**Background**

Firms that run data centres fill their racks with blade enclosures. Each enclosure holds 16 half-height blades in two rows of eight and supplies them with 12 V, cooling air and network through a midplane. These customers need a two-socket blade server without fans or power supply of its own, which one person can swap while its neighbours keep running.

**Goals**

- Two 150 W server processors (3,647-contact sockets), 16 DDR4 sockets, a network card and two mezzanine sockets.
- Room for a storage controller card, fitted on order.
- Two 2.5 inch drives, 15 mm thick, in 76 mm carriers, changed from the front.
- Swapped and opened without tools. The midplane connectors need up to 200 N to mate or part. The hand gives at most 70 N, and no release needs a press over 20 N.
- Serial label readable and service socket usable with the blade in place. The service plug is 70 mm long.
- At most 7 kg with drives and all options.

**Constraints**

- Bay: 180.7 mm wide, 517.6 mm from front face to midplane, and 55.4 mm to the neighbouring blade, each within 1 mm. The front gap to the neighbour must be closed against stray air and radio interference.
- A fixed lug of the enclosure, 3 mm long and 3.5 mm high, stands at the blade's lower right edge, centred 14.9 mm behind the front face.
- Supply 12 V, at most 400 W. The enclosure draws 22 l/s through each blade, with inlet air at 10 to 35 °C.
- 100,000 a year. Chassis, cooling and plastic parts together should cost no more than 70 dollars a blade.
- The maker is a server builder with machining, assembly and test halls, press and moulding shops. Its suppliers cover laser cutting, casting, extrusion, forging, painting, plating, springs, rubber, cables, circuit boards and catalogue hardware.

**Design reasoning**

### What the bay leaves us

The bay fixes the outside at 180.7 × 55.4 × 517.6 mm. With 1 mm walls, 178.7 mm is left inside. At 400 W and 12 V the supply carries 33 A. The air takes up 0.022 × 1.2 × 1005 = 26.5 W/K, so it warms by 15 K through the whole blade, and by about 6 K if all of it takes up one processor's heat. The sinks get only part of it, so the rear one's air is warmer still.

Three loads shape the mechanics: 200 N at the enclosure's lug, a 70 N hand, and about 1,050 N that presses each processor on to its contacts.

### Two processors in one stream of air

The processor's memory channels leave it on both sides, so its sockets flank it. One processor with four sockets on each side takes 165 mm. Two abreast would need 330 mm, so they stand in line, with eight sockets on each side in two rows. The price is that the rear processor breathes warmed air.

The sinks therefore differ. The rear one has fins 31 mm high, whose tops end 1.3 mm under the hood's sheet. The same fins in front would leave no room for the storage controller, so the front fins are 21 mm high and leave 11.3 mm above them. Without the controller, air would escape through that room. A foam dam under the hood fills it to 0.5 mm above the fins, and clear baffles over the memory carry the barrier on to both sides.

Each sink has a 2 mm copper base, a Z-shaped heat pipe in an aluminium frame, and zipped aluminium fins 0.3 mm thick at 1.3 mm pitch. The fins of both sinks hold about 87 cm³ of metal. In copper they would weigh some 0.5 kg more and cost more, so copper stays where the heat is dense.

### Pressing the processors down

Four sprung shoulder screws hold each sink, each pulling an estimated 260 N. That load must not bend the board. It runs through a 2 mm bolster plate above and a 2.5 mm back plate below, joined by eight studs. The board stands 4 mm above the tray's underside. Back plate and film take 2.7 mm of that and end 0.3 mm above the floor.

A moulded carrier clips the processor under its sink, so both go down together on two guide posts. One post is offset, so that they fit one way only.

### Drives stacked, not side by side

Two 76 mm carriers abreast would leave about 25 mm of the front for air, controls and release. Stacked at 23 mm pitch they use the full height but only 78 mm of width. About 50 mm stays free on each side for vents, lamps, power button and USB.

### Drawing the blade home by hand

A plain handle would need the full 200 N, so a lever works against the lug. A long lever across the front would cover the drives. Ours lies against the right wall, with its pivot 9.5 mm up and its end 38 mm above the pivot. The fork bears on the lug at most 8.9 mm from the pivot, so the hand needs 200 × 8.9 / 38 = 47 N at the end, or 59 N when it presses 30 mm up.

The short front prong sees about 110 MPa at 200 N, about twice what PC-ABS stands. The lever is therefore die-cast zinc. Its pivot is held at both ends, by the wall and by an inner stay that also ties this corner to floor and front panel. An acetal catch holds the lever shut, and a spring tips it forward when the catch is pressed.

### A hood that slides off

Screws would need a tool. Instead, six shoulder pins on the hood run in L-slots of the tray walls. The hood slides back 8 mm and lifts. The 5.6 mm pin heads lie outside 4 mm slots, so the walls cannot spread.

A stainless strip 0.6 mm thick under the hood catches a barb of the front panel. Pressing its button takes about 4 N of bending plus the strip's preload, an estimated 6 N.

The seal against the neighbour crosses both hood and front panel. Separate strips with 5 mm between them would let air through, and plain foam would not stop radio interference. So four strips of foam in conductive cloth butt together from the left wall to the hood's right edge, two on the hood and two on the panel. Free, they stand 56.3 mm high, so the neighbour presses them down by 0.9 mm.

### The service socket behind the label

The serial label sits on a card that slides under the system board. Its moulded head fills the lower left corner of the front. Drawn out 75 mm, it uncovers the service socket and leaves 86 mm for the plug.

### Tools for 100,000 a year

The chassis is galvanised steel coil, which needs no paint. Tray and hood weigh about 1.7 kg. Aluminium would save over 1 kg, but the mass limit does not ask for it and the cost limit speaks against it. Tray, stay and front panel come from progressive dies in 1 mm sheet, and the drive cage in 0.8 mm. The threads of stay, panel and cage are tapped in raised collars, and radii equal the sheet thickness. The hood has a shallow recess, so it is formed in a press tool.

Bezel, pull tab, holders, baffles and carriers are injection moulded. The small sinks are sawn from extrusions, which asks for one constant section.

Sockets, connectors, switch, heat pipes, front seals, standoffs, screws and chips are bought.

### Order of assembly

1. Press standoffs and lever pins into the tray. Fit lever (open), catch, springs and stay, then bumpers and pull tab.
2. Solder the system board, clamp back plates and bolsters through it, and screw it in.
3. Fit memory, then each sink with its processor, then network card and mezzanine holder.
4. Build the front as one unit. Lower it 14 mm ahead of its place, slide it back and down, and screw it to tray and stay.
5. Fit the drive data board, cables and baffles, lay the hood on and slide it forward.

### Check against the brief

The model does not yet have the board's data buses, management controller and inrush switch, nor a closure round the neighbour's lug at the right end of the front.

- **Bay size:** met, 180.7 × 55.4 × 517.6 mm over pins, pressed seals and guide socket. Free, the seals reach 56.3 mm, within the 1 mm allowed.
- **Processors, memory, cards, controller:** room met, working board missed. Before release, the data buses between processors, memory, cards and midplane must be laid and their signals tested.
- **Drives:** met, two bays at least 15.4 mm high and 76.4 mm between their walls, open to the front.
- **Cooling at 35 °C:** air rise 15 K by calculation; chip temperatures to be tested.
- **Supply:** 400 W needs a cap, which is still to be designed, and 150 W for each processor is missed when the blade is full. With 16 memory modules, the processors, memory, regulators, chipset and network chip alone would take about 402 W, before drives and cards. So the system board must get a management controller that measures the 12 V supply and lowers the processors' power limit to keep the blade at 400 W. With, say, 40 W of drives and cards, that leaves each processor (400 − 102 − 40) / 2 = 129 W instead of 150 W. This stays open until the buyer accepts it or allows more power. At 400 W it is 33 A against a 60 A connector; the cap and the board's copper are to be tested.
- **Hand force:** 47 to 59 N before friction. Pressing 30 mm up, a hand of 70 N gives 70 × 30 / 8.9 = 236 N at the lug, which leaves 36 N for the friction of the seals above and below; to be tested with the seals in place. If the hand gives its full 70 N against a jam, the short prong reaches about 200 MPa, close to the yield of cast zinc, so its root must be thickened.
- **Release presses:** an estimated 6 N at the hood and 5 to 6.5 N at the catch; to be tested. The hood button has no lower stop, so a hard push can overbend its strip; one must be added before release.
- **No tools to swap or open:** met, by lever, catch and hood button.
- **Swap while the neighbours run:** not shown. Two short contacts signal presence, but a switch that limits the inrush current must be laid out and tested.
- **Label and service socket:** met, 86 mm for a 70 mm plug.
- **Mass:** an estimated 4.4 kg as fitted and 6.3 kg with everything; to be weighed.
- **Front gap:** missed at the right end, and all along at the bay's upper limit. The conductive seals press on the neighbour over the rest of the width; their shielding is to be tested. With the neighbour 1 mm further off, at 56.4 mm, they miss it by 0.1 mm, so taller foam must be chosen. The last 6 mm on the right stay open, because the neighbour's lug and its way lie there, and a seal tall enough to press would strike the lug. Before release, a conductive flap that yields to the lug must be worked out.
- **Cost:** not costed; chassis, cooling and plastic parts must be priced against the 70 dollars before release. Coil steel without paint, aluminium fins and shared 1 mm sheet serve it.

design.py (build123d, millimetres) builds the pieces and their assembly, and ends with product, the parts list, where each made piece names the folder of its shop programs. Its other words: bodies: what moves as one, the first standing still; joins: how the copies of a body hold; joints: a tree, each at 0 in the pose drawn; after: joints that move first; holds_by: the pair that keeps a setting, or hand, or load; lifts_off: kept on by its weight, or free to be pulled out; flexible: thin and springy; stops: copies that meet at the end of a range; followers: pushed along until they touch; springs: their two ends; cables: drawn only; order: each copy with the way it comes from, and how far; show: about six seconds of the product at work; part_of: the larger machine; limbs: a latch, tab or flap that bends as part of its piece; yearly: how many are made in a year; spec: the ratings, loads, sizes and flows of such a product; turn: leaves its place by turning; tools: tool points with their payload. Part 1 of 2:

FILE: design.py
"""Half-height two-socket blade server, lying flat. x: across, from the tray's middle; y: back from the bezel's face; z: up."""
from math import asin, atan2, cos, degrees, hypot, radians, sin, tan

from build123d import *


CUT, KEEP = Mode.SUBTRACT, Mode.INTERSECT
T, DRAFT = 1, 1  # chassis sheet; draft of mouldings
HALF, LENGTH, TOP = 180.7 / 2, 517.6, 53.4
INSIDE = HALF - T
FACE, REAR = 20, 497  # the sheet metal's front and rear
CLINCH_HOLE, M3_HOLE, SUNK_D = 4.2, 3.2, 4.6

# Tray and hood
WALL_TOP, CHEEK_END, CHEEK_LIP = 49, 60, (85, 25.5)
LUG = (3, 3.5)  # length and height of the enclosure's lug, which stands at x 86 to 89
REBATE = (84.5, LUG[1] + 1)  # the lug's way along the lower right edge
SCREEN_HALF, SCREEN_H = 37, 10  # upstand of the floor under the bays
HOOD_HALF, HOOD_SKIRT, HOOD_SLIDE, HOOD_NOTCH = 88, 40, 8, (41.2, 61.2)
HOOD_PINS, PIN_Z = (122, 274, 458), 44.2
PIN_HEAD, PIN_D, PIN_TAIL, PIN_PLAY = 5.6, 3.6, 2.6, 0.3
HOOK_Y, HOOK_JOG, HOOK_RELIEF = (-5.5, 13), (36.6, 39.5), 1.5  # about each pin, a tab of the wall is set in against the hood
WALL_NOTCHES = ((100, 118), (373, 388))
RECESS, WING_END, WING_RIGHT, LINER_T = 1, 45.5, 84.5, 0.25
PANEL_TOP, PANEL_END = TOP - RECESS - T, 37
GASKET_Y, GASKET_W, GASKET_TOP = 22.5, 19, 56.3  # free height: the neighbour, at 55.4, presses the seals down
GASKETS = {"end": (-HALF, HALF - 85.5, PANEL_TOP), "left": (-85.5, 41, TOP - RECESS), "middle": (-44.5, 88.1, PANEL_TOP),
           "right": (43.6, 41, TOP - RECESS)}  # start, length, seat; they butt together
DAM_Y, DAM = 222, (96, 16, 10.8)
BUTTON, BUTTON_D, BUTTON_T, BUTTON_H, BUTTON_DISH = (-58, 62), 18.6, 0.4, 2.7, 0.6
LATCH_T, LATCH_Z, LATCH_NUTS, LATCH_PRESS = 0.6, PANEL_TOP - 1.5, (98, 106), 1.8
LATCH_KNEE, LATCH_ROOT, LATCH_NOSE, NOSE_ANGLE = 31.5, LATCH_NUTS[0] - 4, 2.5, 30
LATCH_TILT = degrees(atan2(PANEL_TOP - T - LATCH_Z, LATCH_ROOT - LATCH_KNEE))
BARB_Y, BARB_W, BARB_L, BARB_RISE = 35.7, 8, 2.6, 45

# Bezel
BEZEL_H, BEZEL_FACE, BEZEL_WALL, BEZEL_R = 53, 2, 1.5, 6
STEP, STEP_Y, BEZEL_LEFT, BEZEL_RIGHT = (50.8, 53.6), 18, -89.6, 84.2
VENT_W, VENT_H, VENT_PITCH = 3.9, 9.3, 6.1
LEFT_VENTS, RIGHT_VENTS, VENT_ROW = (-78.6, 42.6), (56.8, 44.1), 11  # middle of the top row's first vent
LOW_VENTS = [(-35.5 + 7 * k, 7.5) for k in range(11)]
BAY_X, BAY_Z = (-41.3, 39.2), ((11.3, 28.8), (34.2, 51))
SLOT_X, LAMP_X, PIPE_T, PIPE_H = 42.9, 47.7, 3, 2.2
LAMP_Z, HEALTH_Z = (17.1, 29.3, 42), (2.7, 19.7)
POWER, POWER_W, USB = (61.8, 9.9), 9.4, (73.4, 14.1)
POWER_PLAY, SWITCH_TRAVEL, OVERTRAVEL = 0.15, 0.25, 0.03
POWER_STROKE = POWER_PLAY + SWITCH_TRAVEL
BOSSES = ((-83.6, 45), (-83.6, 24), (48.5, 35.6), (48.5, 24))
TAB_RIGHT, TAB_H, TAB_PULL, SCOOP_X = -43.6, 16.8, 75, -62.5
TAB_POSTS, CARD_Z, DETENT_W = ((-80, 32), (-80, 72)), (1.2, 2.7), 3
TAB_SLOT, TAB_END = CLINCH_HOLE + 0.4, TAB_POSTS[1][1] + TAB_PULL + 6
DETENT = (TAB_POSTS[0][0] + (TAB_SLOT + DETENT_W) / 2, TAB_POSTS[0][1] + 17)  # root of the finger

# Drive cage: two bays for 2.5 inch drives (SFF-8201) in carriers 76 wide
CAGE_T, CAGE_IN, CAGE_Y = 0.8, 38.2, (2.5, 120.8)
CAGE_OUT, CAGE_TOP, CAGE_START, SHELF_Y = CAGE_IN + CAGE_T, PANEL_TOP - T, CAGE_Y[0] + 2.1, (3.5, 96)
SHELF_Z, BAY_H = (11, 34), 15.6
GUIDE_Y, GUIDE_L, GUIDE_GAP, GUIDE_H = 60, 70, 6.5, 2
LATCH_WINDOW_Y, LATCH_WINDOW_H = (6.2, 13), 8
RIVETS, RIVET_HOLE, RIVET_SUNK, DIMPLE_D = ((-25.5, 49.5), (25.5, 49.5)), 4.1, 5.5, 7
CAGE_FEET = ((-44, 103), (44, 103))
BACKPLANE_SCREWS = ((-44, 30), (44, 18), (44, 42))
WALL_SCREW, FLOOR_SCREWS, COLLAR_H = (30, 43), ((50, 27), (65, 27)), 1

# Release lever and catch: (y, z) on the right wall
PIVOT, CATCH_PIVOT, STOP_PIN = (17, 9.5), (27, 35), (28, 20)
LEVER_PINS, PIN_L = (PIVOT, CATCH_PIVOT, STOP_PIN), 5
STAY_X, STAY_REACH, STAY_FEET, STAY_TOP = HALF - PIN_L - T, 73, ((78, 27), (78, 36)), (78, 30.5)  # the lever's inner cheek
STAY_Y = (STAY_FEET[0][1] - 5, STAY_FEET[1][1] + 5)
WEB_X, GRIP_X, HUB_X, CATCH_X = (87.2, 89.2), (85.2, 90.2), STAY_X + T + 0.15, 86.5
FORK_Y, FORK_Z = (-5, -0.6), (-6.9, -8.9)  # flanks and tips of the front and the rear prong, about the pivot
LEVER_SWING, CATCH_SWING = 55, 9
SEAT_Y, SEAT_Z, SEAT_W, SEAT_L = 43, 42.5, 5, 4.3
CATCH_SEAT_Y, CATCH_SPRING_X, CATCH_SPRING = 33, 87.35, (3.6, 0.5)
COIL_R, COIL_WIRE, COIL_PITCH, COIL_X, COIL_LEGS = 4, 0.5, 0.52, 85.65, (12, 15)
PIN_Y, PIN_RISE = STOP_PIN[0] - PIVOT[0], STOP_PIN[1] - PIVOT[1]
COIL_V = degrees(atan2(PIN_Y, PIN_RISE) - asin((COIL_R + (CLINCH_HOLE + COIL_WIRE) / 2) / hypot(PIN_Y, PIN_RISE)))  # between the legs
COIL_TURN = round(900 - COIL_V, 1)

# Boards
BOARD_Z, BOARD_T, CARD_T = 4, 2.4, 1.6
DECK = BOARD_Z + BOARD_T
BOARD_OUTLINE = ((-87.5, 23), (39, 23), (39, 42), (83.5, 42), (83.5, REAR), (-87.5, REAR))
BRACKET_FEET, HOLDER_POSTS = ((-43, 266), (-9, 266)), ((-67, 479), (26, 479), (20, 418))
NIC_POSTS, SATA_POST = ((56.5, 405), (56.5, 482)), (-18.5, 137)
HANDLE_SCREWS, LIMITER = ((56.5, 416), (56.5, 471)), (4.6, M3_HOLE, 2)
BANK = (67.3, 248.5)  # middle of one side's memory
PLAIN_POSTS = (*TAB_POSTS, (78, 50), (44, 266), (-81, 404), (37, 146), (70, 96), (-BANK[0], BANK[1]), BANK, (79, 404))
POSTS = (*PLAIN_POSTS, *CAGE_FEET, *BRACKET_FEET, *HOLDER_POSTS, *NIC_POSTS, SATA_POST)
FRONT_BOARD_Y, FRONT_POSTS = 32, ((50, 8), (80, 14))
FRONT_OUTLINE = ((45.5, 4), (84, 4), (84, 23), (54, 23), (54, 45), (45.5, 45))
FRONT_PLUG, FRONT_HEADER, SATA_HEADER = (62, 19), (62, 50), (78, 84)
LEG_HOLE, USB_LEGS, SAS_LEGS, DIMM_LEGS = 1.6, ((0, -6.57), (0, 6.57)), ((-19, 0), (19, 0)), (-66.5, 4.25, 66.5)  # the sockets' hold-downs
TONGUE_W, TONGUE_L, EDGE_SOCKET = 16, 7, (20, 5.6, 9)
BACKPLANE_SOCKET, SAS_X, SAS_RISE = (-33, CAGE_Y[1] + CARD_T / 2), 4.8, 3.5  # SFF-8223: the plug lies 4.8 off the drive's middle
SAS_SOCKETS = [(SAS_X, z + SAS_RISE) for z in SHELF_Z]
SATA_X, SATA_Z, SATA_END = -31, DECK + 35, 150
NIC_Z, NIC_X, NIC_Y, NIC_CHIP, NIC_SOCKET = DECK + 8, (47, 86), (400, 494), (75.5, 438), (56.5, 444)
MEZZANINES, CELL = ((-7.5, 442), (20.5, 447)), (-53, 59)
CHIPSET, SERVICE = (30, 396), (SCOOP_X, 27.5)
SIGNAL_PLUG, POWER_PLUG, GUIDE_SOCKET = (-11, 481), (13.5, 481), (-33, 481)
GUIDE_SCREWS = [(GUIDE_SOCKET[0], GUIDE_SOCKET[1] + y) for y in (4, 12)]

# Processors (LGA3647, package 76 x 56.5) and memory (DDR4, 288 contacts)
CPUS = ((0, 204), (0, 328))
CHIP_TOP, PAD_T, BASE_T, FRAME_T = 8.5, 0.2, 2, 3  # heights
BASE_Z = DECK + CHIP_TOP + PAD_T
FIN_Z = BASE_Z + BASE_T + FRAME_T
SINK_SCREWS, SINK_GUIDES = ((-35, 0), (-33.5, -45), (35, 0), (33.5, 45)), ((33.5, -45), (-33.5, 43.3))  # one guide is offset, as a key
SINK_POST_H, SHOULDER, SINK_SPRING, CLIP_Z = 6, 23, (10, 2), 0.8
PACKAGE, LID, BASE, SUBSTRATE_Z = (56.5, 76), (50, 68), (58, 96), (2.5, 4.2)
CARRIER_T, CLIP_W, CLIP_Y, PACKAGE_KEY = 1.5, 8, BASE[1] / 2 + 0.6, (-PACKAGE[0] / 2, 25)
SINK_SPRING_L = DECK + SINK_POST_H + SHOULDER - FIN_Z
PLATE, BOLSTER_T, BACKPLATE, BACKPLATE_T, FILM_T = (80, 102), 2, (86, 106), 2.5, 0.2
STUDS = [(s * x, s * y) for s in (-1, 1) for x, y in ((35, -8), (35, 8), (35, 37), (26, 46))]  # on both sides of each sink screw
FIN_T, FIN_PITCH, FIN_L, FIN_WINDOW = 0.3, 1.3, 73, 13
FIN_H = {"front": 21, "rear": 31}
FIN_PACKS = {"middle": (44, FIN_L), "corner": (9, (FIN_L - FIN_WINDOW) / 2), "edge": (6, FIN_L)}  # plates, length: a pack for each shape of plate
DIMM_X, DIMM_L, DIMM_H, DIMM_GAP = (53.4, 62, 70.6, 79.2), 141, 20, 10  # the sockets; their latches open into the gap
DIMM_Y = [BANK[1] + s * (DIMM_L + DIMM_GAP) / 2 for s in (-1, 1)]
MODULES = ((DIMM_X[2], DIMM_Y[0]), (-DIMM_X[2], DIMM_Y[1]))
BUMPERS = [(s * x, y) for s in (-1, 1) for x in (58, 76) for y in DIMM_Y]  # under the board, where modules are pressed in
PHASES, PHASE_PITCH, STAGE_H = 6, 7.4, 1
REGULATORS = ((18, 271.2), (-8, 395.5))  # middle of each row of power stages
SMALL_SINKS = {"front regulator": (6, 10.8, 21), "rear regulator": (11, 21, 13), "chipset": (8, 31, 22.5), "network": (6, 33, 14)}  # fins, length, height
SMALL_FIN, SMALL_PITCH, SMALL_BASE = 1.2, 4, 2
BAFFLE_W, BAFFLE_L, BAFFLE_Z, BAFFLE_HOLE = 37.8, 304, 41, 2.5
BAFFLE_LEGS = [(s * x, y) for s in (-1, 1) for x, y in ((14, -149), (10, 149))]  # closer at the rear, as a key
HOLDER_Z, HANDLE_Z, STRAP_SCREW, STRAP_W, BRACKET_W, BRACKET_H = 26, 32, (415, 26), 11, 18, SATA_Z - DECK
DUCT_W, DUCT_Y, DUCT_H = 35.6, (380, 412.5), 8  # the holder's raised front end, over the chipset's sink
INSERTS = ((-80, 477), (-55, 483), (7, 414), (34, 420), (10, 473), (39, 474))
GRIP_SCREWS, GRIP_BOSS = ((-45, 494), (10, 494)), 3.2


def level(z):
    return Plane.XY.offset(z)


def front(y):
    """Sketch in x and z; it faces the front."""
    return Plane.XZ.offset(-y)


def side(x):
    """Sketch in y and z; it faces the right."""
    return Plane.YZ.offset(x)


def outline(corners, r=0):
    """A polygon with corners of radius r, or of their own third number."""
    with BuildSketch() as sketch:
        Polygon(*[c[:2] for c in corners], align=None)
        for c in corners:
            if radius := c[2] if len(c) > 2 else r:
                fillet(sketch.vertices().sort_by_distance((*c[:2], 0))[0], radius)
    return sketch.sketch


def rects(places, w, h, r=0):
    with BuildSketch() as sketch, Locations(*places):
        RectangleRounded(w, h, r) if r else Rectangle(w, h)
    return sketch.sketch


def span(us, vs, r=0):
    return rects([(sum(us) / 2, sum(vs) / 2)], abs(us[1] - us[0]), abs(vs[1] - vs[0]), r)


def discs(places, d):
    with BuildSketch() as sketch, Locations(*places):
        Circle(d / 2)
    return sketch.sketch


def row(first, step, count):
    return [(first[0] + k * step[0], first[1] + k * step[1]) for k in range(count)]


def about(centres, places):
    return [(cx + x, cy + y) for cx, cy in centres for x, y in places]


def pad(plane, sketch, amount, taper=0, mode=Mode.ADD):
    """Extrudes a sketch from a plane, in the part being built."""
    solid = extrude(sketch, abs(amount), dir=(0, 0, 1), taper=taper, mode=Mode.PRIVATE)
    add(plane * (solid if amount > 0 else solid.mirror(Plane.XY)), mode=mode)


def fold(plane, path, t, length, r=0):
    """Adds sheet that is bent along a middle line, with an inside radius of r, or of one thickness."""
    ways = [(Vector(b) - Vector(a)).normalized() for a, b in zip(path, path[1:])]
    faces, r = {1: [], -1: []}, r or t
    for point, a, b in zip(path, ways[:1] + ways, ways + ways[-1:]):
        for s, corners in faces.items():
            corner, turn = Vector(point) + (a + b).cross(Vector(0, 0, s)) * (t / 2 / (1 + a.dot(b))), s * a.cross(b).Z
            corners.append((corner.X, corner.Y, r + t if turn > 0 else r if turn < 0 else 0))
    pad(plane, outline(faces[1] + faces[-1][::-1]), length)


def countersink(plane, places, d, hole, t):
    pad(plane, discs(places, d), -(d - hole) / 2, 45, CUT)
    pad(plane, discs(places, hole), -t, mode=CUT)


def collars(plane, places, t):
    """Extruded collars, tapped M3, standing on a sheet's face."""
    pad(plane, discs(places, 3 + t), COLLAR_H)
    pad(plane.offset(-t), discs(places, 3), t + COLLAR_H, mode=CUT)


def turned(profile):
    """A solid of revolution about z, from (radius, z) corners."""
    with BuildPart() as part:
        with BuildSketch(Plane.XZ):
            add(outline(profile))
        revolve(axis=Axis.Z)
    return part.part


# ---------------------------------------------------------------- chassis

def wall(*front_end):
    """A wall's outline, from the corners of its front end and its foot: plain notches, and a gap for each hook."""
    low, root, (a, b) = PIN_Z - PIN_D / 2, HOOK_JOG[0] - 1, HOOK_Y
    cuts = [outline([(v + 0.5, WALL_TOP + 1, 0), (v - 3, low), (u + 3, low), (u - 0.5, WALL_TOP + 1, 0)], 0.5) for u, v in WALL_NOTCHES]
    for y in HOOD_PINS:
        cuts.append(outline([(y + 27, WALL_TOP + 1, 0), (y + 21, PIN_Z + 1), (y + b + HOOK_RELIEF, PIN_Z + 1), (y + b + HOOK_RELIEF, root - 1), (y + b, root - 1), (y + b, root, 0),
                             (y + a, root, 0), (y + a, root - 1), (y + a - HOOK_RELIEF, root - 1), (y + a - HOOK_RELIEF, WALL_TOP + 1, 0)], 0.5))
    return outline([(REAR, front_end[-1][1], 0), (REAR, 40, 2), (REAR - 8, WALL_TOP, 2), *front_end], 0.5) - cuts


def hook(s, y):
    """A tab of the wall with an L-slot. It is set in, so that the pin's head lies outside it and ties the wall to the hood."""
    mid, near, (a, b), r = s * (HALF - T / 2), s * (HOOD_HALF + PIN_PLAY + T / 2), HOOK_Y, PIN_D / 2
    low, high, end, mouth = PIN_Z - r, PIN_Z + r + 0.4, HOOD_SLIDE + r, HOOD_SLIDE - r - 0.3
    with BuildPart() as tab:
        fold(front(y + b), [(mid, HOOK_JOG[0] - 1), (mid, HOOK_JOG[0]), (near, HOOK_JOG[1]), (near, WALL_TOP)], T, b - a)
        pad(side(-HALF), Pos(y, 0) * outline([(a, 0, 0), (b, 0, 0), (b, PIN_Z + 1), (end, PIN_Z + 1), (end, low), (-r, low), (-r, high), (mouth, high),
                                              (mouth, WALL_TOP), (a, WALL_TOP)], 0.5), 2 * HALF, mode=KEEP)
    return tab.part


def make_tray():
    mid, (lip_x, lip_y), (step_x, step_z) = HALF - T / 2, CHEEK_LIP, REBATE
    foot = step_z + 1.5 * T
    cheek = [(CHEEK_END, WALL_TOP), (CHEEK_END, TOP - 2 * T, 0), (lip_y, TOP - 2 * T, 0), (lip_y, 47, 2),
             (21.5, 42, 5), (21.5, 22, 8), (11, 14, 5), (11, 4, 5), (30, 4), (32, 6.5), (35, 6.5), (37, 0.5), (42, 0.5), (44, 4),
             (CHEEK_END - 2, 4), (CHEEK_END - 2, foot + 1), (CHEEK_END, foot + 1), (CHEEK_END, foot, 0)]
    with BuildPart() as tray:
        pad(level(0), span((2 * T - HALF, step_x - 1.5 * T), (FACE, REAR)), T)
        pad(level(0), span((-SCREEN_HALF - 1.5, SCREEN_HALF + 1.5), (0, FACE + 3), 0.5), T, mode=CUT)
        fold(side(-SCREEN_HALF), [(FACE + 3.5, T / 2), (FACE + T / 2, T / 2), (FACE + T / 2, SCREEN_H)], T, 2 * SCREEN_HALF)
        pad(front(FACE + T), rects([(x, 6.3) for x, _ in LOW_VENTS[1:-1]], 4.4, 4, 0.5), T, mode=CUT)
        fold(front(REAR), [(3 - mid, T / 2), (-mid, T / 2), (-mid, 3)], T, REAR - FACE)
        fold(front(REAR), [(step_x - 3, T / 2), (step_x, T / 2), REBATE, (mid, step_z), (mid, step_z + 3)], T, REAR - CHEEK_END)
        pad(side(-HALF), wall((46, WALL_TOP), (43, PANEL_TOP), (FACE, PANEL_TOP), (FACE, 2 * T, 0)), T)  # level with the panel, under the end gasket
        pad(side(INSIDE), wall(*cheek), T)
        add([hook(s, y) for s in (-1, 1) for y in HOOD_PINS])
        fold(front(CHEEK_END), [(mid, TOP - 3), (mid, TOP - T / 2), (lip_x, TOP - T / 2)], T, CHEEK_END - lip_y)  # lip over the catch
        pad(side(INSIDE), span((SEAT_Y + T / 2, SEAT_Y + T / 2 + SEAT_L), (SEAT_Z - SEAT_W / 2, SEAT_Z + SEAT_W / 2)), T, mode=CUT)
        pad(side(HALF), rects([(SEAT_Y + T / 2, SEAT_Z)], T, SEAT_W), -SEAT_L - T / 2)  # lanced seat of the catch spring
        pad(side(INSIDE), discs(LEVER_PINS, CLINCH_HOLE), T, mode=CUT)
        pad(level(0), discs(POSTS, CLINCH_HOLE), T, mode=CUT)
        countersink(Plane.XY.rotated((180, 0, 0)), [(x, -y) for x, y in FLOOR_SCREWS + STAY_FEET], SUNK_D, M3_HOLE, T)
        countersink(side(HALF), [STRAP_SCREW], SUNK_D, M3_HOLE, T)
        countersink(Plane((-HALF, *WALL_SCREW), z_dir=(-1, 0, 0)), [(0, 0)], SUNK_D, M3_HOLE, T)
    return tray.part


def make_lever_stay():
    """Inner cheek: it bears the pins' inner ends, and ties the outer cheek to the floor and the front panel"""
    x, top, (y, z) = STAY_X + T / 2, PANEL_TOP - 1.5 * T, PIVOT
    (start, end), (a, b) = STAY_Y, (STAY_TOP[1] - 5, STAY_TOP[1] + 5)
    with BuildPart() as stay:
        pad(side(STAY_X), outline([(start, 3 * T, 0), (end, 3 * T, 0), (end, 43, 2), (b, 46), (b, top - 1.5 * T, 0), (a, top - 1.5 * T, 0), (a, 43),
                                   (start, 39, 3), (start, z + 9, 3), (y - 5, z + 4, 4), (y - 5, z - 5, 4), (start, z - 5)], 0.5), T)
        fold(front(end), [(x, 4), (x, 1.5 * T), (STAY_REACH, 1.5 * T)], T, end - start)
        fold(front(b), [(x, top - 2.5), (x, top), (STAY_REACH, top)], T, b - a)
        collars(level(2 * T), STAY_FEET, T)
        collars(Plane((*STAY_TOP, top - T / 2), z_dir=(0, 0, -1)), [(0, 0)], T)
        for place in LEVER_PINS:
            countersink(Plane((STAY_X, *place), z_dir=(-1, 0, 0)), [(0, 0)], SUNK_D, M3_HOLE, T)
    return stay.part


def hood_form(inset):
    """All that lies under the hood's outer face (inset 0) or inner face (inset T), before it is trimmed."""
    sunk = outline([(-100, 0), (100, 0), (100, WING_END), (HOOD_NOTCH[0] - 12, WING_END), (HOOD_NOTCH[0] - 12, 12), (12 - HOOD_NOTCH[0], 12),
                    (12 - HOOD_NOTCH[0], WING_END), (-42.8, WING_END), (-42.8, 111), (-57.5, 111), (-57.5, 126), (-74, 126),
                    (-74, WING_END), (-100, WING_END)], 3)
    with BuildPart() as form:
        pad(level(TOP - inset), span((inset - HOOD_HALF, HOOD_HALF - inset), (5, REAR + 10)), inset - 30)
        fillet(form.edges().filter_by(Axis.Y).group_by(Axis.Z)[-1], 2 * T - inset)
        pad(level(TOP - inset), offset(sunk, 0.4 * inset, mode=Mode.PRIVATE) if inset else sunk, -RECESS, 50, CUT)
        pad(level(TOP - inset - RECESS), discs([BUTTON], BUTTON_D + 4.6 + 0.4 * inset), -BUTTON_DISH, 65, CUT)  # the button's upper stop
    return form.part

def make_hood():
    notch_x, notch_y = HOOD_NOTCH
    plan = [(-85.5, 21.5), (-44.5, 21.5), (-44.5, 42), (-notch_x, 46.5), (-notch_x, notch_y, 2), (notch_x, notch_y, 2), (notch_x, 46.5),
            (44, 42), (44, 21.5), (WING_RIGHT, 21.5), (WING_RIGHT, CHEEK_END + 3), (HALF, CHEEK_END + 3, 0), (HALF, REAR, 0),
            (-HALF, REAR, 0), (-HALF, 49, 0), (-85.5, 49)]
    with BuildPart() as hood:
        add(hood_form(0))
        add(hood_form(T), mode=CUT)
        pad(level(HOOD_SKIRT), outline(plan, 1), 20, mode=KEEP)
        pad(level(TOP), discs([BUTTON], BUTTON_D + 1), -5, mode=CUT)
        pad(level(TOP), discs([(BUTTON[0], y) for y in LATCH_NUTS], CLINCH_HOLE), -5, mode=CUT)
        pad(side(-HALF), discs([(y, PIN_Z) for y in HOOD_PINS], PIN_TAIL), 2 * HALF, mode=CUT)
    return hood.part

def hood_pin_profile(set_tail=True):
    """Shoulder rivet: a tail that is upset inside the hood, a neck for the slot, and a head whose cone draws the wall in."""
    r, neck, end = PIN_TAIL / 2, 1.5 * PIN_PLAY + T, HALF - HOOD_HALF
    tail = [(0, -T - 0.55), (1.9, -T - 0.55), (1.9, -T), (r, -T), (r, 0)] if set_tail else [(0, -T - 1.28), (r - 0.03, -T - 1.28), (r - 0.03, 0)]
    return [*tail, (PIN_D / 2, 0), (PIN_D / 2, neck), (PIN_HEAD / 2, neck + 0.45), (PIN_HEAD / 2, end, 0.2), (0, end)]


def make_hood_pin():
    return turned(hood_pin_profile())


def latch_plan():
    """The strip in the flat."""
    half = [(9, LATCH_KNEE - LATCH_NOSE - BUTTON[1]), (9, -14), (12, -10), (12, 10), (9, 14), (9, LATCH_NUTS[1] + 4 - BUTTON[1])]
    window = span((-BARB_W / 2 - 0.75, BARB_W / 2 + 0.75), (BARB_Y - 2.4 - BUTTON[1], PANEL_END + 1 - BUTTON[1]), 0.5)
    return outline([*half, *[(-x, y) for x, y in half[::-1]]], 1) - window - discs([(0, y - BUTTON[1]) for y in LATCH_NUTS], M3_HOLE)


def make_latch_strip():
    """Leaf under the hood, about the button's middle. Its nose dives under the front panel, whose barb then stands in its window"""
    root, r = Vector(LATCH_ROOT - BUTTON[1], -LATCH_T / 2), 4 * LATCH_T
    knee = root + Vector(LATCH_KNEE - LATCH_ROOT, 0).rotate(Axis.Z, -LATCH_TILT)
    tip = knee + Vector(-LATCH_NOSE, 0).rotate(Axis.Z, NOSE_ANGLE - LATCH_TILT)
    with BuildPart() as strip:
        fold(side(-15), [root + (20, 0), root, knee, tip], LATCH_T, 30, r)
        pad(level(-2), latch_plan(), 4, mode=KEEP)
    return strip.part


def button_form(inset):
    """All that lies under the drawn button's outer or inner face."""
    r, h, base = BUTTON_D / 2 - inset, BUTTON_H - inset, BUTTON_T - inset
    return turned([(0, -3), (16, -3), (16, base), (r, base, 0.6 + inset), (r - 0.3, h, 1.4 - inset), (6.8, h, 2 - inset),
                   (5.4, h - 0.5, 2 + inset), (0, h - 0.5)])


def make_hood_button():
    with BuildPart() as button:
        add(button_form(0))
        add(button_form(BUTTON_T), mode=CUT)
        pad(level(-1), discs([(0, 0)], BUTTON_D + 4.4), 5, mode=KEEP)  # flange, spot-welded to the strip
    return button.part


def gasket_section(name):
    h = GASKET_TOP - GASKETS[name][2]
    return (0, 0), (GASKET_W, 0), (GASKET_W, h - 1.2), (GASKET_W - 5, h), (5, h), (0, h - 1.2)


def make_gasket(name):
    with BuildPart() as gasket:
        pad(side(0), outline(gasket_section(name)), GASKETS[name][1])
    return gasket.part


def vent_rows(first, counts):
    return [p for k, (start, n) in enumerate(counts) for p in row((first[0] + start * VENT_PITCH, first[1] - k * VENT_ROW), (VENT_PITCH, 0), n)]


def make_front_panel():
    """Top rail with a tongue over the cage, and a perforated face on each side of the cage."""
    y, z, gap, rear = FACE + T / 2, PANEL_TOP - T / 2, CAGE_OUT + 1.2, PANEL_END
    left, right, tongue, end = 2.5 * T - INSIDE, BEZEL_RIGHT - 0.2, HOOD_NOTCH[0] - 0.8, HOOD_NOTCH[1] - 1.2
    with BuildPart() as panel:
        pad(level(PANEL_TOP), outline([(left, FACE + 2 * T, 0), (-gap, FACE + 2 * T, 0), (-gap, FACE + 3), (1.5 - gap, FACE + 3), (1.5 - gap, FACE),
                                       (gap - 1.5, FACE), (gap - 1.5, FACE + 3), (gap, FACE + 3), (gap, FACE + 2 * T, 0), (right, FACE + 2 * T, 0),
                                       (right, rear), (tongue, rear), (tongue, 41, 0), (-tongue, 41, 0), (-tongue, rear), (left, rear, 0)], 0.5), -T)
        fold(side(-tongue), [(40, z), (43, z), (45, TOP - T / 2), (end, TOP - T / 2)], T, 2 * tongue)
        fillet(panel.edges().filter_by(Axis.Z).group_by(Axis.Y)[-1], 2)
        fold(side(left), [(y + 3, z), (y, z), (y, CARD_Z[1] + 0.3)], T, -gap - left)
        fold(side(gap), [(y + 3, z), (y, z), (y, 3 * T)], T, right - gap)
        fold(side(gap), [(y, 4), (y, 1.5 * T), (FRONT_BOARD_Y - 0.5, 1.5 * T)], T, STAY_REACH - 1 - gap)
        fold(front(rear), [(left + 1, z), (T / 2 - INSIDE, z), (T / 2 - INSIDE, WALL_SCREW[1] - 5)], T, rear - FACE - 4)
        pad(level(TOP), discs([(0, 52 + 25.4)], 50.8), -T, mode=CUT)  # finger notch
        countersink(level(TOP), RIVETS, RIVET_SUNK, RIVET_HOLE, T)
        countersink(level(PANEL_TOP), [STAY_TOP], SUNK_D, M3_HOLE, T)
        pad(level(PANEL_TOP), rects([(BUTTON[0], BARB_Y - BARB_L / 2)], BARB_W, BARB_L), -T, mode=CUT)
        with Locations(Location((BUTTON[0], BARB_Y, z), (BARB_RISE, 0, 0))):  # lanced barb for the hood latch
            Box(BARB_W, BARB_L, T, align=(Align.CENTER, Align.MAX, Align.CENTER))
        collars(side(T - INSIDE), [WALL_SCREW], T)
        collars(level(2 * T), FLOOR_SCREWS, T)
        for holes in (rects(about([LEFT_VENTS], [(i * VENT_PITCH, 2 - j * 6) for i in range(6) for j in range(5)]), 4.5, 4.5, 0.5),
                      rects(about([RIGHT_VENTS], [(i * VENT_PITCH, -0.5 - j * VENT_ROW) for i in range(4) for j in range(2)]), 4.2, 6.8, 0.5),
                      rects([(RIGHT_VENTS[0] + 4 * VENT_PITCH - 0.3, RIGHT_VENTS[1] - VENT_ROW - 0.5)], 3.6, 6.8, 0.5),
                      rects(row((RIGHT_VENTS[0], 25), (VENT_PITCH, 0), 4), 4.2, 4.2, 0.5),
                      rects([(LAMP_X, h) for h in LAMP_Z], PIPE_T + 0.4, PIPE_H + 0.4, 0.2), rects([POWER], POWER_W + 2.2, POWER_W + 1.6, 0.5),
                      rects([USB], 6.2, 13.6, 0.5), rects([(SCOOP_X, DECK + 3.2)], 25, 7, 0.5), discs(BOSSES, M3_HOLE), discs(FRONT_POSTS, CLINCH_HOLE)):
            pad(front(FACE + T), holes, T, mode=CUT)
    return panel.part


def make_drive_cage():
    t, x, (nose, tail), low = CAGE_T, CAGE_IN + CAGE_T / 2, CAGE_Y, DECK + 0.6
    start, end, foot_y = CAGE_START, tail - 2.2, CAGE_FEET[0][1]
    with BuildPart() as cage:
        fold(front(end), [(-x, low), (-x, CAGE_TOP - t / 2), (x, CAGE_TOP - t / 2), (x, low)], t, end - start)
        pad(level(CAGE_TOP), span((-18, 27), (110, 130), 2), -t, mode=CUT)
        pad(level(CAGE_TOP), (discs([(0, 52.5 + 25.4)], 50.8) & span((-19.5, 19.5), (50, 70))) + span((-19.5, 19.5), (64, 81), 2), -t, mode=CUT)
        rise = TOP - T - CAGE_TOP
        pad(level(CAGE_TOP), discs(RIVETS, DIMPLE_D + 2 * rise), rise, 45)
        pad(level(CAGE_TOP - t), discs(RIVETS, DIMPLE_D + 2 * rise), rise, 45, CUT)
        pad(level(TOP), discs(RIVETS, RIVET_HOLE), -3, mode=CUT)
        for s in (-1, 1):
            flank = side(s * CAGE_OUT)
            for z in (h + BAY_H / 2 + e * (GUIDE_GAP + t) / 2 for h in SHELF_Z for e in (-1, 1)):  # lanced guides for the carriers' rails
                way = 1 if (z - SHELF_Z[0]) % (SHELF_Z[1] - SHELF_Z[0]) > BAY_H / 2 else -1
                pad(flank, span((GUIDE_Y - GUIDE_L / 2, GUIDE_Y + GUIDE_L / 2), (z, z + way * (GUIDE_H + t / 2))), -s * t, mode=CUT)
                pad(flank, rects([(GUIDE_Y, z)], GUIDE_L, t), -s * (t + GUIDE_H))
            pad(flank, span((foot_y - 6, foot_y + 6), (0, DECK + 2.6)), -s * t, mode=CUT)
            fold(front(foot_y + 4.5), [(s * x, DECK + 4), (s * x, DECK + t / 2), (s * 48, DECK + t / 2)], t, 9)
        pad(level(DECK), discs(CAGE_FEET, M3_HOLE), t, mode=CUT)
        for z in SHELF_Z:  # a carrier's front stops on the flange, and its lever hooks into the window behind it
            fold(level(z + 0.5), [(-x, start + 1), (-x, nose + t / 2), (BAY_X[0], nose + t / 2)], t, 13.5)
            pad(side(-CAGE_OUT), span(LATCH_WINDOW_Y, (z + (BAY_H - LATCH_WINDOW_H) / 2, z + (BAY_H + LATCH_WINDOW_H) / 2), 0.5), t, mode=CUT)
        fold(level(14), [(x, start + 1), (x, nose + t / 2), (45.3, nose + t / 2)], t, 34)
        pad(front(nose + t), rects(row((SLOT_X, 16.6), (0, 4.15), 8), 2.8, 3, 0.4), t, mode=CUT)
        for hole_x, z in BACKPLANE_SCREWS:
            s = 1 if hole_x > 0 else -1
            fold(level(z - 4.5), [(s * x, end - 1), (s * x, tail - t / 2), (s * 48, tail - t / 2)], t, 9)
        collars(front(tail - t), BACKPLANE_SCREWS, t)
    return cage.part


def make_shelf(window=True):
    t, x = CAGE_T, CAGE_IN - CAGE_T / 2
    with BuildPart() as shelf:
        fold(front(SHELF_Y[1]), [(-x, -4.2), (-x, -t / 2), (x, -t / 2), (x, -4.2)], t, SHELF_Y[1] - SHELF_Y[0])
        if window:
            pad(level(0), span((-12.5, 12.5), (19, 70), 1), -t, mode=CUT)
    return shelf.part


def make_bracket():
    """Rest for the optional storage controller, which takes the place of SATA board and air dam, over the front sink."""
    (a, _), (b, _) = BRACKET_FEET
    with BuildPart() as bracket:
        top = BRACKET_H - T / 2
        fold(front(BRACKET_W / 2), [(a - 4, T / 2), (a + 5.5, T / 2), (a + 5.5, top), (b - 5.5, top), (b - 5.5, T / 2), (b + 4, T / 2)], T, BRACKET_W)
        pad(level(0), discs([(a, 0), (b, 0), ((a + b) / 2, 0)], M3_HOLE), 25, mode=CUT)
    return bracket.part


def make_card_strap():
    """Holds the network card's handle down, from the right wall."""
    with BuildPart() as strap:
        fold(front(STRAP_W / 2), [(INSIDE - T / 2, STRAP_SCREW[1] - 5), (INSIDE - T / 2, HANDLE_Z + T / 2), (50, HANDLE_Z + T / 2)], T, STRAP_W)
        collars(Plane((INSIDE - T, 0, STRAP_SCREW[1]), z_dir=(-1, 0, 0)), [(0, 0)], T)
    return strap.part


# ---------------------------------------------------------------- front

def scoop(z, way, grow=0):
    """Outline of the finger scoop, from its wide side at z, upward (way 1) or downward."""
    half = [(13.2 + grow, z - way * 3), (13.2 + grow, z + way * (3 + grow / 2)), (10 + grow / 2, z + way * (6.3 + grow))]
    return outline([*[(SCOOP_X + x, h) for x, h in half], *[(SCOOP_X - x, h) for x, h in half[::-1]]], 1.5)


def bezel_body(hollow):
    """The bezel's outer body, or the room inside it."""
    w, face, lean = BEZEL_WALL * hollow, BEZEL_FACE * hollow, FACE * tan(radians(DRAFT))
    right = [(STEP[1] - w + 0.3, FACE)] if hollow else [(STEP[1], STEP_Y, 1), (BEZEL_RIGHT, STEP_Y), (BEZEL_RIGHT, FACE)]
    with BuildPart() as body:
        pad(level(0), outline([(BEZEL_LEFT + w, FACE), (BEZEL_LEFT + w + lean, face, BEZEL_R - w), (STEP[0] - w + 0.15 * face, face, 1 - hollow), *right]), BEZEL_H)
        pad(side(-HALF), outline([(FACE, w), (0, w + lean), (0, BEZEL_H - w - lean), (FACE, BEZEL_H - w)]), 2 * HALF, mode=KEEP)
        pad(front(0), span((-HALF - 5, TAB_RIGHT + 0.6 + w), (-5, TAB_H + 0.6 + w)), -FACE, DRAFT, CUT)  # room of the pull tab
        pad(front(0), scoop(TAB_H, 1, w), -9 - w, 3, CUT)
    return body.part


def make_bezel():
    with BuildPart() as bezel:
        add(bezel_body(0))
        add(bezel_body(1), mode=CUT)
        pad(front(BEZEL_FACE), discs(BOSSES, 6), BEZEL_FACE - FACE, 0.5)
        pad(front(FACE), discs(BOSSES, 2.4), FACE - BEZEL_FACE, 0.5, CUT)
        last = (LEFT_VENTS[0] + 5 * VENT_PITCH, 33.4)
        for holes in (rects(vent_rows(LEFT_VENTS, [(0, 6), (1, 4)]), VENT_W, VENT_H, 0.3), rects([last], VENT_W, 5.6, 0.3),
                      *[span(BAY_X, z, 0.5) for z in BAY_Z], rects(row((-33.2, 31.4), (7.1, 0), 10), 3.5, 2.6, 0.3),
                      rects(LOW_VENTS[1:-1], 3.4, 4.6, 0.3), rects(row((SLOT_X, 7.8), (0, 12.55), 4), 3.8, 11, 0.3),
                      rects([(LAMP_X, z) for z in LAMP_Z[1:]], PIPE_T + 0.2, PIPE_H + 0.2),
                      rects([(LAMP_X, sum(HEALTH_Z) / 2)], PIPE_T + 0.2, HEALTH_Z[1] - HEALTH_Z[0] + 0.2)):
            pad(front(0), holes, -BEZEL_FACE, mode=CUT)
        pad(front(0), rects([LOW_VENTS[0], LOW_VENTS[-1]], 3.4, 4.6, 0.3), -0.9, mode=CUT)  # blind vents
        pad(front(0), span((-82.8, -76.9), (19.9, 36.1), 0.5), -0.3, mode=CUT)  # seat of the badge
        vents = vent_rows(RIGHT_VENTS, [(0, 5), (0, 5)])
        pad(front(STEP_Y), rects([vents.pop(4)], VENT_W, VENT_H, 0.3), -0.9, mode=CUT)
        for holes in (rects(vents, VENT_W, VENT_H, 0.3), rects(row((RIGHT_VENTS[0], 24.9), (VENT_PITCH, 0), 4), VENT_W, VENT_W, 0.3),
                      rects([POWER], POWER_W + 0.4, POWER_W + 0.4, 1), rects([USB], 6.2, 13.6, 0.8)):
            pad(front(STEP_Y), holes, STEP_Y - FACE, mode=CUT)
    return bezel.part


def tab_underside():
    """The rooms under the pull tab: its lower finger scoop, and the step up to the card."""
    with BuildPart() as rooms:
        pad(side(SCOOP_X - 13), outline([(-3, 0), (-3, 4.6), (5, 4.6), (9, 0)]), 26)
        pad(front(-3), outline([(SCOOP_X - 12.6, 0), (SCOOP_X + 12.6, 0), (SCOOP_X + 10, 4.6), (SCOOP_X - 10, 4.6)]), -12, mode=KEEP)
        pad(level(0), span((-HALF - 3, TAB_RIGHT + 3), (FACE - 0.4, TAB_END + 10)), CARD_Z[0])
    return rooms.part


def make_pull_tab():
    (x, first), (_, second), left, back = *TAB_POSTS, BEZEL_LEFT + 0.1, FACE - 0.4
    start, end, edge, finger = first - CLINCH_HOLE / 2, second + TAB_PULL + CLINCH_HOLE / 2, TAB_SLOT / 2, DETENT[0] + DETENT_W / 2
    with BuildPart() as tab:
        pad(level(0), outline([(left, back), (left, 0, BEZEL_R), (TAB_RIGHT, 0, 0.6), (TAB_RIGHT, back)]), TAB_H, DRAFT / 2)
        pad(level(TAB_H), outline([(left + 1.6, 25), (left + 1.6, 1.6, BEZEL_R - 1.6), (TAB_RIGHT - 1.6, 1.6, 0.6), (TAB_RIGHT - 1.6, 25)]), 1.8 - TAB_H, DRAFT / 2, CUT)
        pad(level(1.8), outline([(SCOOP_X - 14, 1), (SCOOP_X + 14, 1), (SCOOP_X + 14, 10), (SCOOP_X - 14, 10)]), 4.3, 10)
        pad(level(1.8), span((left + 1, TAB_RIGHT - 1), (9, 10.5)), TAB_H - 1.8, DRAFT / 2)  # back of the upper scoop
        pad(front(0), outline([(SCOOP_X - 13.4, TAB_H + 0.5), (SCOOP_X - 9.6, 12.7, 1.5), (SCOOP_X + 9.6, 12.7, 1.5), (SCOOP_X + 13.4, TAB_H + 0.5)]), -3, mode=CUT)
        pad(level(CARD_Z[0]), span((-87, -47), (16, TAB_END), 2), CARD_Z[1] - CARD_Z[0])  # card for the serial label
        add(tab_underside(), mode=CUT)
        pad(level(0), outline([(x - edge, start), (x + edge, start), (x + edge, first - 1), (finger + 1.5, first - 1), (finger + 1.5, DETENT[1]), (finger, DETENT[1]),
                               (finger, first + 0.5), (x + edge, first + 0.5), (x + 1.3, first + 1.7), (x + edge, first + 4), (x + edge, end), (x - edge, end)]),
            4, mode=CUT)  # guide slot with a detent finger
    return tab.part


def make_light_pipe(low=-PIPE_H / 2, high=PIPE_H / 2):
    """From its window in the bezel to its LED, about the LED's height; its shoulders lie between bezel and panel."""
    tail, h, under = FRONT_BOARD_Y - 1.4, PIPE_H / 2, low - 0.8 if low > -PIPE_H else low
    with BuildPart() as pipe:
        pad(side(-PIPE_T / 2), outline([(0, low), *([(BEZEL_FACE, low)] if under < low else []), (BEZEL_FACE, under), (FACE, -h - 0.8), (FACE, -h), (tail, -h), (tail, h),
                                        (FACE, h), (FACE, high + 0.8), (BEZEL_FACE, high + 0.8), (BEZEL_FACE, high), (0, high)]), PIPE_T)
    return pipe.part


def make_health_bar():
    return make_light_pipe(HEALTH_Z[0] - LAMP_Z[0], HEALTH_Z[1] - LAMP_Z[0])


def make_power_button():
    """Stands on its flange, face up; the stem reaches the switch, and two legs take a knock to the board."""
    reach, face = FRONT_BOARD_Y - FACE - POWER_STROKE - OVERTRAVEL, FACE - STEP_Y + 0.7
    with BuildPart() as button:
        pad(level(0), rects([(0, 0)], POWER_W, POWER_W, 0.9), face, DRAFT)
        pad(level(0), rects([(0, 0)], POWER_W + 1.8, POWER_W + 1.2, 0.5), -T)
        pad(level(-T), rects([(0, 0)], 6.6, 6.6, 0.5), face - 0.3, DRAFT, CUT)
        pad(level(face), discs([(0, 0)], 6.5), -0.2, 60, CUT)
        pad(level(face - 1.2), discs([(0, 0)], 2.4), 5 + FACE - FRONT_BOARD_Y + POWER_PLAY - face + 1.2, DRAFT)
        pad(level(-T), rects([(0, -4.3), (0, 4.3)], 3, 1.6), T - reach, DRAFT)
    return button.part

def make_lever():
    """About its pivot. Open, the short front prong stops the enclosure's lug; closing, the rear prong comes down behind it and draws the blade home.
    The claw behind the fork ends the swing on the stop pin."""
    claw = PIN_RISE * cos(radians(LEVER_SWING)) - PIN_Y * sin(radians(LEVER_SWING)) - CLINCH_HOLE / 2
    top, bulge, heel, back, root = (-12, 38), (-15.3, 18.5), (-9, -2.5), PIN_Y - CLINCH_HOLE / 2, LUG[1] + 1.4 - PIVOT[1]
    (eject, draw), (short, long) = FORK_Y, FORK_Z

    def section(*rear):
        with BuildSketch() as sketch:
            with BuildLine():
                ThreePointArc(top, bulge, heel)
                Polyline(heel, *rear, top)
            make_face()
        return sketch.sketch

    web = section((eject - 1, short), (eject, short), (eject, root), (draw, root), (draw, long), (13, long), (15.5, -7), (15.5, claw), (11, claw), (12.2, 0.5),
                  (back, 9), (back, 12.5), (-2.5, 15.5), (-6, 19.5), (-6, 26.5), (-1, 30), (1.5, 31), (-1.8, 34.8), (-2.95, 34.8), (-4.35, 32.8), (-7.5, 32.8), (-9, 38))
    fork = (web & (span((-20, eject), (long, -1)) + span((draw, 20), (long, claw)))) - discs([(0, 0)], 2 * COIL_R + 2)
    with BuildPart() as lever:
        pad(side(WEB_X[0]), web, GRIP_X[1] - WEB_X[0], DRAFT)
        pad(side(WEB_X[1]), outline([(-6.8, -12), (-6.8, 4.5), (-1, 11.5), (-1, 28.5), (-6, 34.5), (20, 40), (20, -12)]), 2, mode=CUT)  # it lies behind the wall here
        pad(side(WEB_X[0]), section((-6.5, -1.5), (-11, 10.5), (-12, 22.5), (-9, 38)), GRIP_X[0] - WEB_X[0])
        pad(side(WEB_X[0]), fork + discs([(0, 0)], 2 * COIL_R - 1), HUB_X - WEB_X[0])  # wide prongs, and the hub, which bears the coil
        pad(side(WEB_X[0]), discs([(-COIL_R - COIL_WIRE / 2 - 1.3, COIL_LEGS[0] - 2)], 2.6), -2.4)  # peg for the spring
        pad(side(GRIP_X[0]), discs([(0, 0)], CLINCH_HOLE + 0.15), 5, mode=CUT)
    return lever.part

def make_catch():
    """About its pivot: release button, hook, and a fork round its spring that stops on the lanced seat both ways."""
    seat_y, seat_z, roof = SEAT_Y - CATCH_PIVOT[0], SEAT_Z - CATCH_PIVOT[1], 16.6
    face, low, high = CATCH_SEAT_Y - CATCH_PIVOT[0], seat_z - SEAT_W / 2, seat_z + SEAT_W / 2
    upper = (seat_y + T) * sin(radians(CATCH_SWING)) + high * cos(radians(CATCH_SWING))
    bar = [(-22.5, 13), (-22.5, 15.6, 0.6), (-5.2, 17.3, 0.6), (-5.2, 14), (-12, 13)]
    with BuildPart() as catch:
        pad(side(CATCH_X), outline([*bar[:3], (-4, 15.5), (1, roof), (seat_y + 2, roof), (seat_y + 2, upper), (face, upper), (face, low), (seat_y + 2, low),
                                    (seat_y + 2, low - 2.5, 1), (3, -4.5, 4), (-4.5, -4.5, 4), (-4.5, 8, 3), (-11, 12), (-12.4, 10.4),
                                    (-14.2, 7.8), (-15.2, 7.8), (-17.6, 13)]), WEB_X[1] - CATCH_X)
        pad(side(WEB_X[1]), outline(bar), GRIP_X[1] - WEB_X[1])
        pad(side(CATCH_X), outline(bar), GRIP_X[0] - CATCH_X)
        pad(side(CATCH_X), discs([(0, 0)], 7) + span((1, face), (low, upper)) + span((1, seat_y + 2), (upper, roof)), HUB_X - CATCH_X)  # hub, and a rib on the upper prong
        pad(side(CATCH_X), outline([(face, seat_z - 0.9), (face + 2.5, seat_z - 0.4), (face + 2.5, seat_z + 0.4), (face, seat_z + 0.9)]), 1.7)  # peg in the spring
        pad(side(GRIP_X[0]), discs([(0, 0)], CLINCH_HOLE + 0.2), 5, mode=CUT)
    return catch.part


def lever_spring_path():
    """One leg on the lever's peg, the coil round the pivot, the other leg on the stop pin"""
    helix = Helix(COIL_PITCH, COIL_PITCH * COIL_TURN / 360, COIL_R)
    coil = Spline([helix @ (k / 40) for k in range(41)], tangents=[(0, 1, 0), Vector(0, 1).rotate(Axis.Z, COIL_TURN)], tangent_scalars=(1, 1))
    return Wire([Line(coil @ 0 - (coil % 0) * COIL_LEGS[0], coil @ 0), coil, Line(coil @ 1, coil @ 1 + (coil % 1) * COIL_LEGS[1])])


def make_lever_spring():
    path = lever_spring_path()
    with BuildPart() as spring:
        with BuildSketch(Plane(path @ 0, z_dir=path % 0)):
            Circle(COIL_WIRE / 2)
        sweep(path=path)
    return spring.part


def make_coil_spring(outer, wire, length):
    return turned([(outer / 2 - wire, 0), (outer / 2, 0), (outer / 2, length), (outer / 2 - wire, length)])


# ---------------------------------------------------------------- boards

def board(corners, t, holes=(), windows=()):
    with BuildPart() as part:
        pad(level(0), outline(corners, 1), t)
        for sketch in (*[discs(places, d) for places, d in holes], *[outline(w, 1) for w in windows]):
            pad(level(0), sketch, t, mode=CUT)
    return part.part


BAFFLES = [(s * BANK[0], BANK[1]) for s in (-1, 1)]
BAFFLE_HOLES = about(BAFFLES, BAFFLE_LEGS)
BACKPLANE_OUTLINE = ((-48, DECK + 9.6), *[(BACKPLANE_SOCKET[0] + s * TONGUE_W / 2, DECK + z) for s, z in ((-1, 9.6), (-1, 2), (1, 2), (1, 9.6))],
                     (-21, DECK + 9.6), (-21, 9), (48, 9), (48, 48.5), (-48, 48.5))
BACKPLANE_WINDOWS = [((a, c), (b, c), (b, d), (a, d)) for a, b, c, d in ((-14, 8, 22, 30), (12, 34, 22, 30), (-14, 34, 42.5, 46))]
SATA_Y = CAGE_Y[1] + CARD_T + EDGE_SOCKET[2] - TONGUE_L
SATA_OUTLINE = ((-47, SATA_Y + 7.5), *[(SATA_X + s * TONGUE_W / 2, SATA_Y + y) for s, y in ((-1, 7.5), (-1, 0), (1, 0), (1, 7.5))],
                (-14, SATA_Y + 7.5), (-14, SATA_END), (-47, SATA_END))
NIC_OUTLINE = ((NIC_X[0], NIC_Y[0]), (NIC_X[1], NIC_Y[0]), (NIC_X[1], NIC_Y[1]), (NIC_X[0], NIC_Y[1]))


def make_system_board():
    legs = about(WHITE_DIMMS + BLACK_DIMMS, [(0, y) for y in DIMM_LEGS])
    return board(BOARD_OUTLINE, BOARD_T, [((*POSTS, *GUIDE_SCREWS, *about(CPUS, STUDS)), M3_HOLE), (BAFFLE_HOLES, BAFFLE_HOLE), (legs, LEG_HOLE)])


def make_front_board():
    return board(FRONT_OUTLINE, CARD_T, [(FRONT_POSTS, M3_HOLE), (about([USB], USB_LEGS), LEG_HOLE)])


def make_backplane():
    return board(BACKPLANE_OUTLINE, CARD_T, [(BACKPLANE_SCREWS, M3_HOLE), (about(SAS_SOCKETS, SAS_LEGS), LEG_HOLE)], BACKPLANE_WINDOWS)


def make_sata_board():
    return board(SATA_OUTLINE, CARD_T, [([SATA_POST], M3_HOLE)])


def make_network_card():
    return board(NIC_OUTLINE, CARD_T, [(NIC_POSTS + HANDLE_SCREWS, M3_HOLE)])


# ---------------------------------------------------------------- cooling

def make_bolster():
    with BuildPart() as plate:
        pad(level(0), rects([(0, 0)], *PLATE, 3) - rects([(0, 0)], 61.4, 82, 2), BOLSTER_T)
        pad(level(0), discs(SINK_SCREWS + SINK_GUIDES, CLINCH_HOLE) + discs(STUDS, M3_HOLE), BOLSTER_T, mode=CUT)
    return plate.part


def backplate_plan(hole):
    return rects([(0, 0)], *BACKPLATE, 3) - rects([(0, 0)], 30, 44, 3) - discs(STUDS, hole)


def make_backplate():
    """Under the board; its clinched studs hold the bolster down"""
    with BuildPart() as plate:
        pad(level(0), backplate_plan(3), -BACKPLATE_T)
    return plate.part


def make_insulator():
    """Keeps the backplate off the vias of the core supply"""
    with BuildPart() as film:
        pad(level(0), backplate_plan(M3_HOLE), -FILM_T)
    return film.part


def pipe_shape(width):
    with BuildSketch() as sketch:
        with BuildLine():
            path = FilletPolyline((23, -42.5), (-30, -35), (30, 35), (-23, 42.5), radius=18)
        trace(line_width=width)
        with Locations(path @ 0, path @ 1):
            Circle(width / 2)
    return sketch.sketch


def make_sink_base():
    with BuildPart() as base:
        pad(level(0), rects([(0, 0)], *BASE, 3), BASE_T)
    return base.part


def make_sink_frame():
    quarter = [(48.1, FIN_L / 2), (39.5, FIN_L / 2), (39.5, 50.5, 3)]
    half = [*quarter, *[(-x, *rest) for x, *rest in quarter[::-1]]]
    with BuildPart() as frame:
        pad(level(0), outline([*half, *[(-x, -y, *r) for x, y, *r in half]], 1.5), FRAME_T)
        pad(level(0), pipe_shape(8.1) + discs(SINK_SCREWS + SINK_GUIDES, 5.3), FRAME_T, mode=CUT)
        pad(level(0), rects([(0, s * (CLIP_Y + 3)) for s in (-1, 1)], CLIP_W + 1.2, 6, 0.5), FRAME_T, mode=CUT)  # for the carrier's clips
    return frame.part


def carrier_clips():
    """The carrier's clips, as (edge that it catches, root, catching face, way): two under the package, two over the sink's frame."""
    return (PACKAGE[1] / 2, 0, SUBSTRATE_Z[0] - 0.05 - (BASE_Z - DECK - CARRIER_T), -1), (CLIP_Y, CARRIER_T, CARRIER_T + BASE_T + FRAME_T + 0.05, 1)


def carrier_room(edge, root, catch, way):
    """What the mould's steel takes up before a pair of clips, from the far face of the plate to their barbs."""
    far = CARRIER_T - root
    with BuildPart() as rooms:
        for s in (-1, 1):
            pad(side(-CLIP_W / 2), outline([(s * y, z) for y, z in ((edge - 4, far), (edge + 0.2, far), (edge + 0.1, catch), (edge - 3.9, catch))]), CLIP_W)
    return rooms.part


def make_carrier():
    """Clips the processor under its sink, so that both go on and off the socket as one, along the guides"""
    with BuildPart() as carrier:
        pad(level(0), rects([(0, 0)], BASE[0] - 2, 2 * CLIP_Y + 4, 2) - rects([(0, 0)], LID[0] + 0.4, LID[1] + 0.4, 3), CARRIER_T)
        for edge, root, catch, way in carrier_clips():
            arm = ((edge - 0.45, root), (edge + 1.2, root), (edge + 1.1, catch + way * 1.3), (edge + 0.3, catch + way * 1.3), (edge - 0.45, catch + way * 0.2))
            for s in (-1, 1):
                pad(side(-CLIP_W / 2), outline([(s * y, z) for y, z in arm]), CLIP_W)
            add(carrier_room(edge, root, catch, way), mode=CUT)
    return carrier.part


def make_fins(sink, pack):
    """Zipped plates, flanged at top and bottom, stacked along x from 0."""
    (count, length), height = FIN_PACKS[pack], FIN_H[sink]
    with BuildPart() as fins:
        gaps = rects(row(((FIN_PITCH + FIN_T) / 2, height / 2), (FIN_PITCH, 0), count), FIN_PITCH - FIN_T, height - 2 * FIN_T)
        pad(front(length / 2), span((0, count * FIN_PITCH), (0, height)) - gaps, length)
    return fins.part
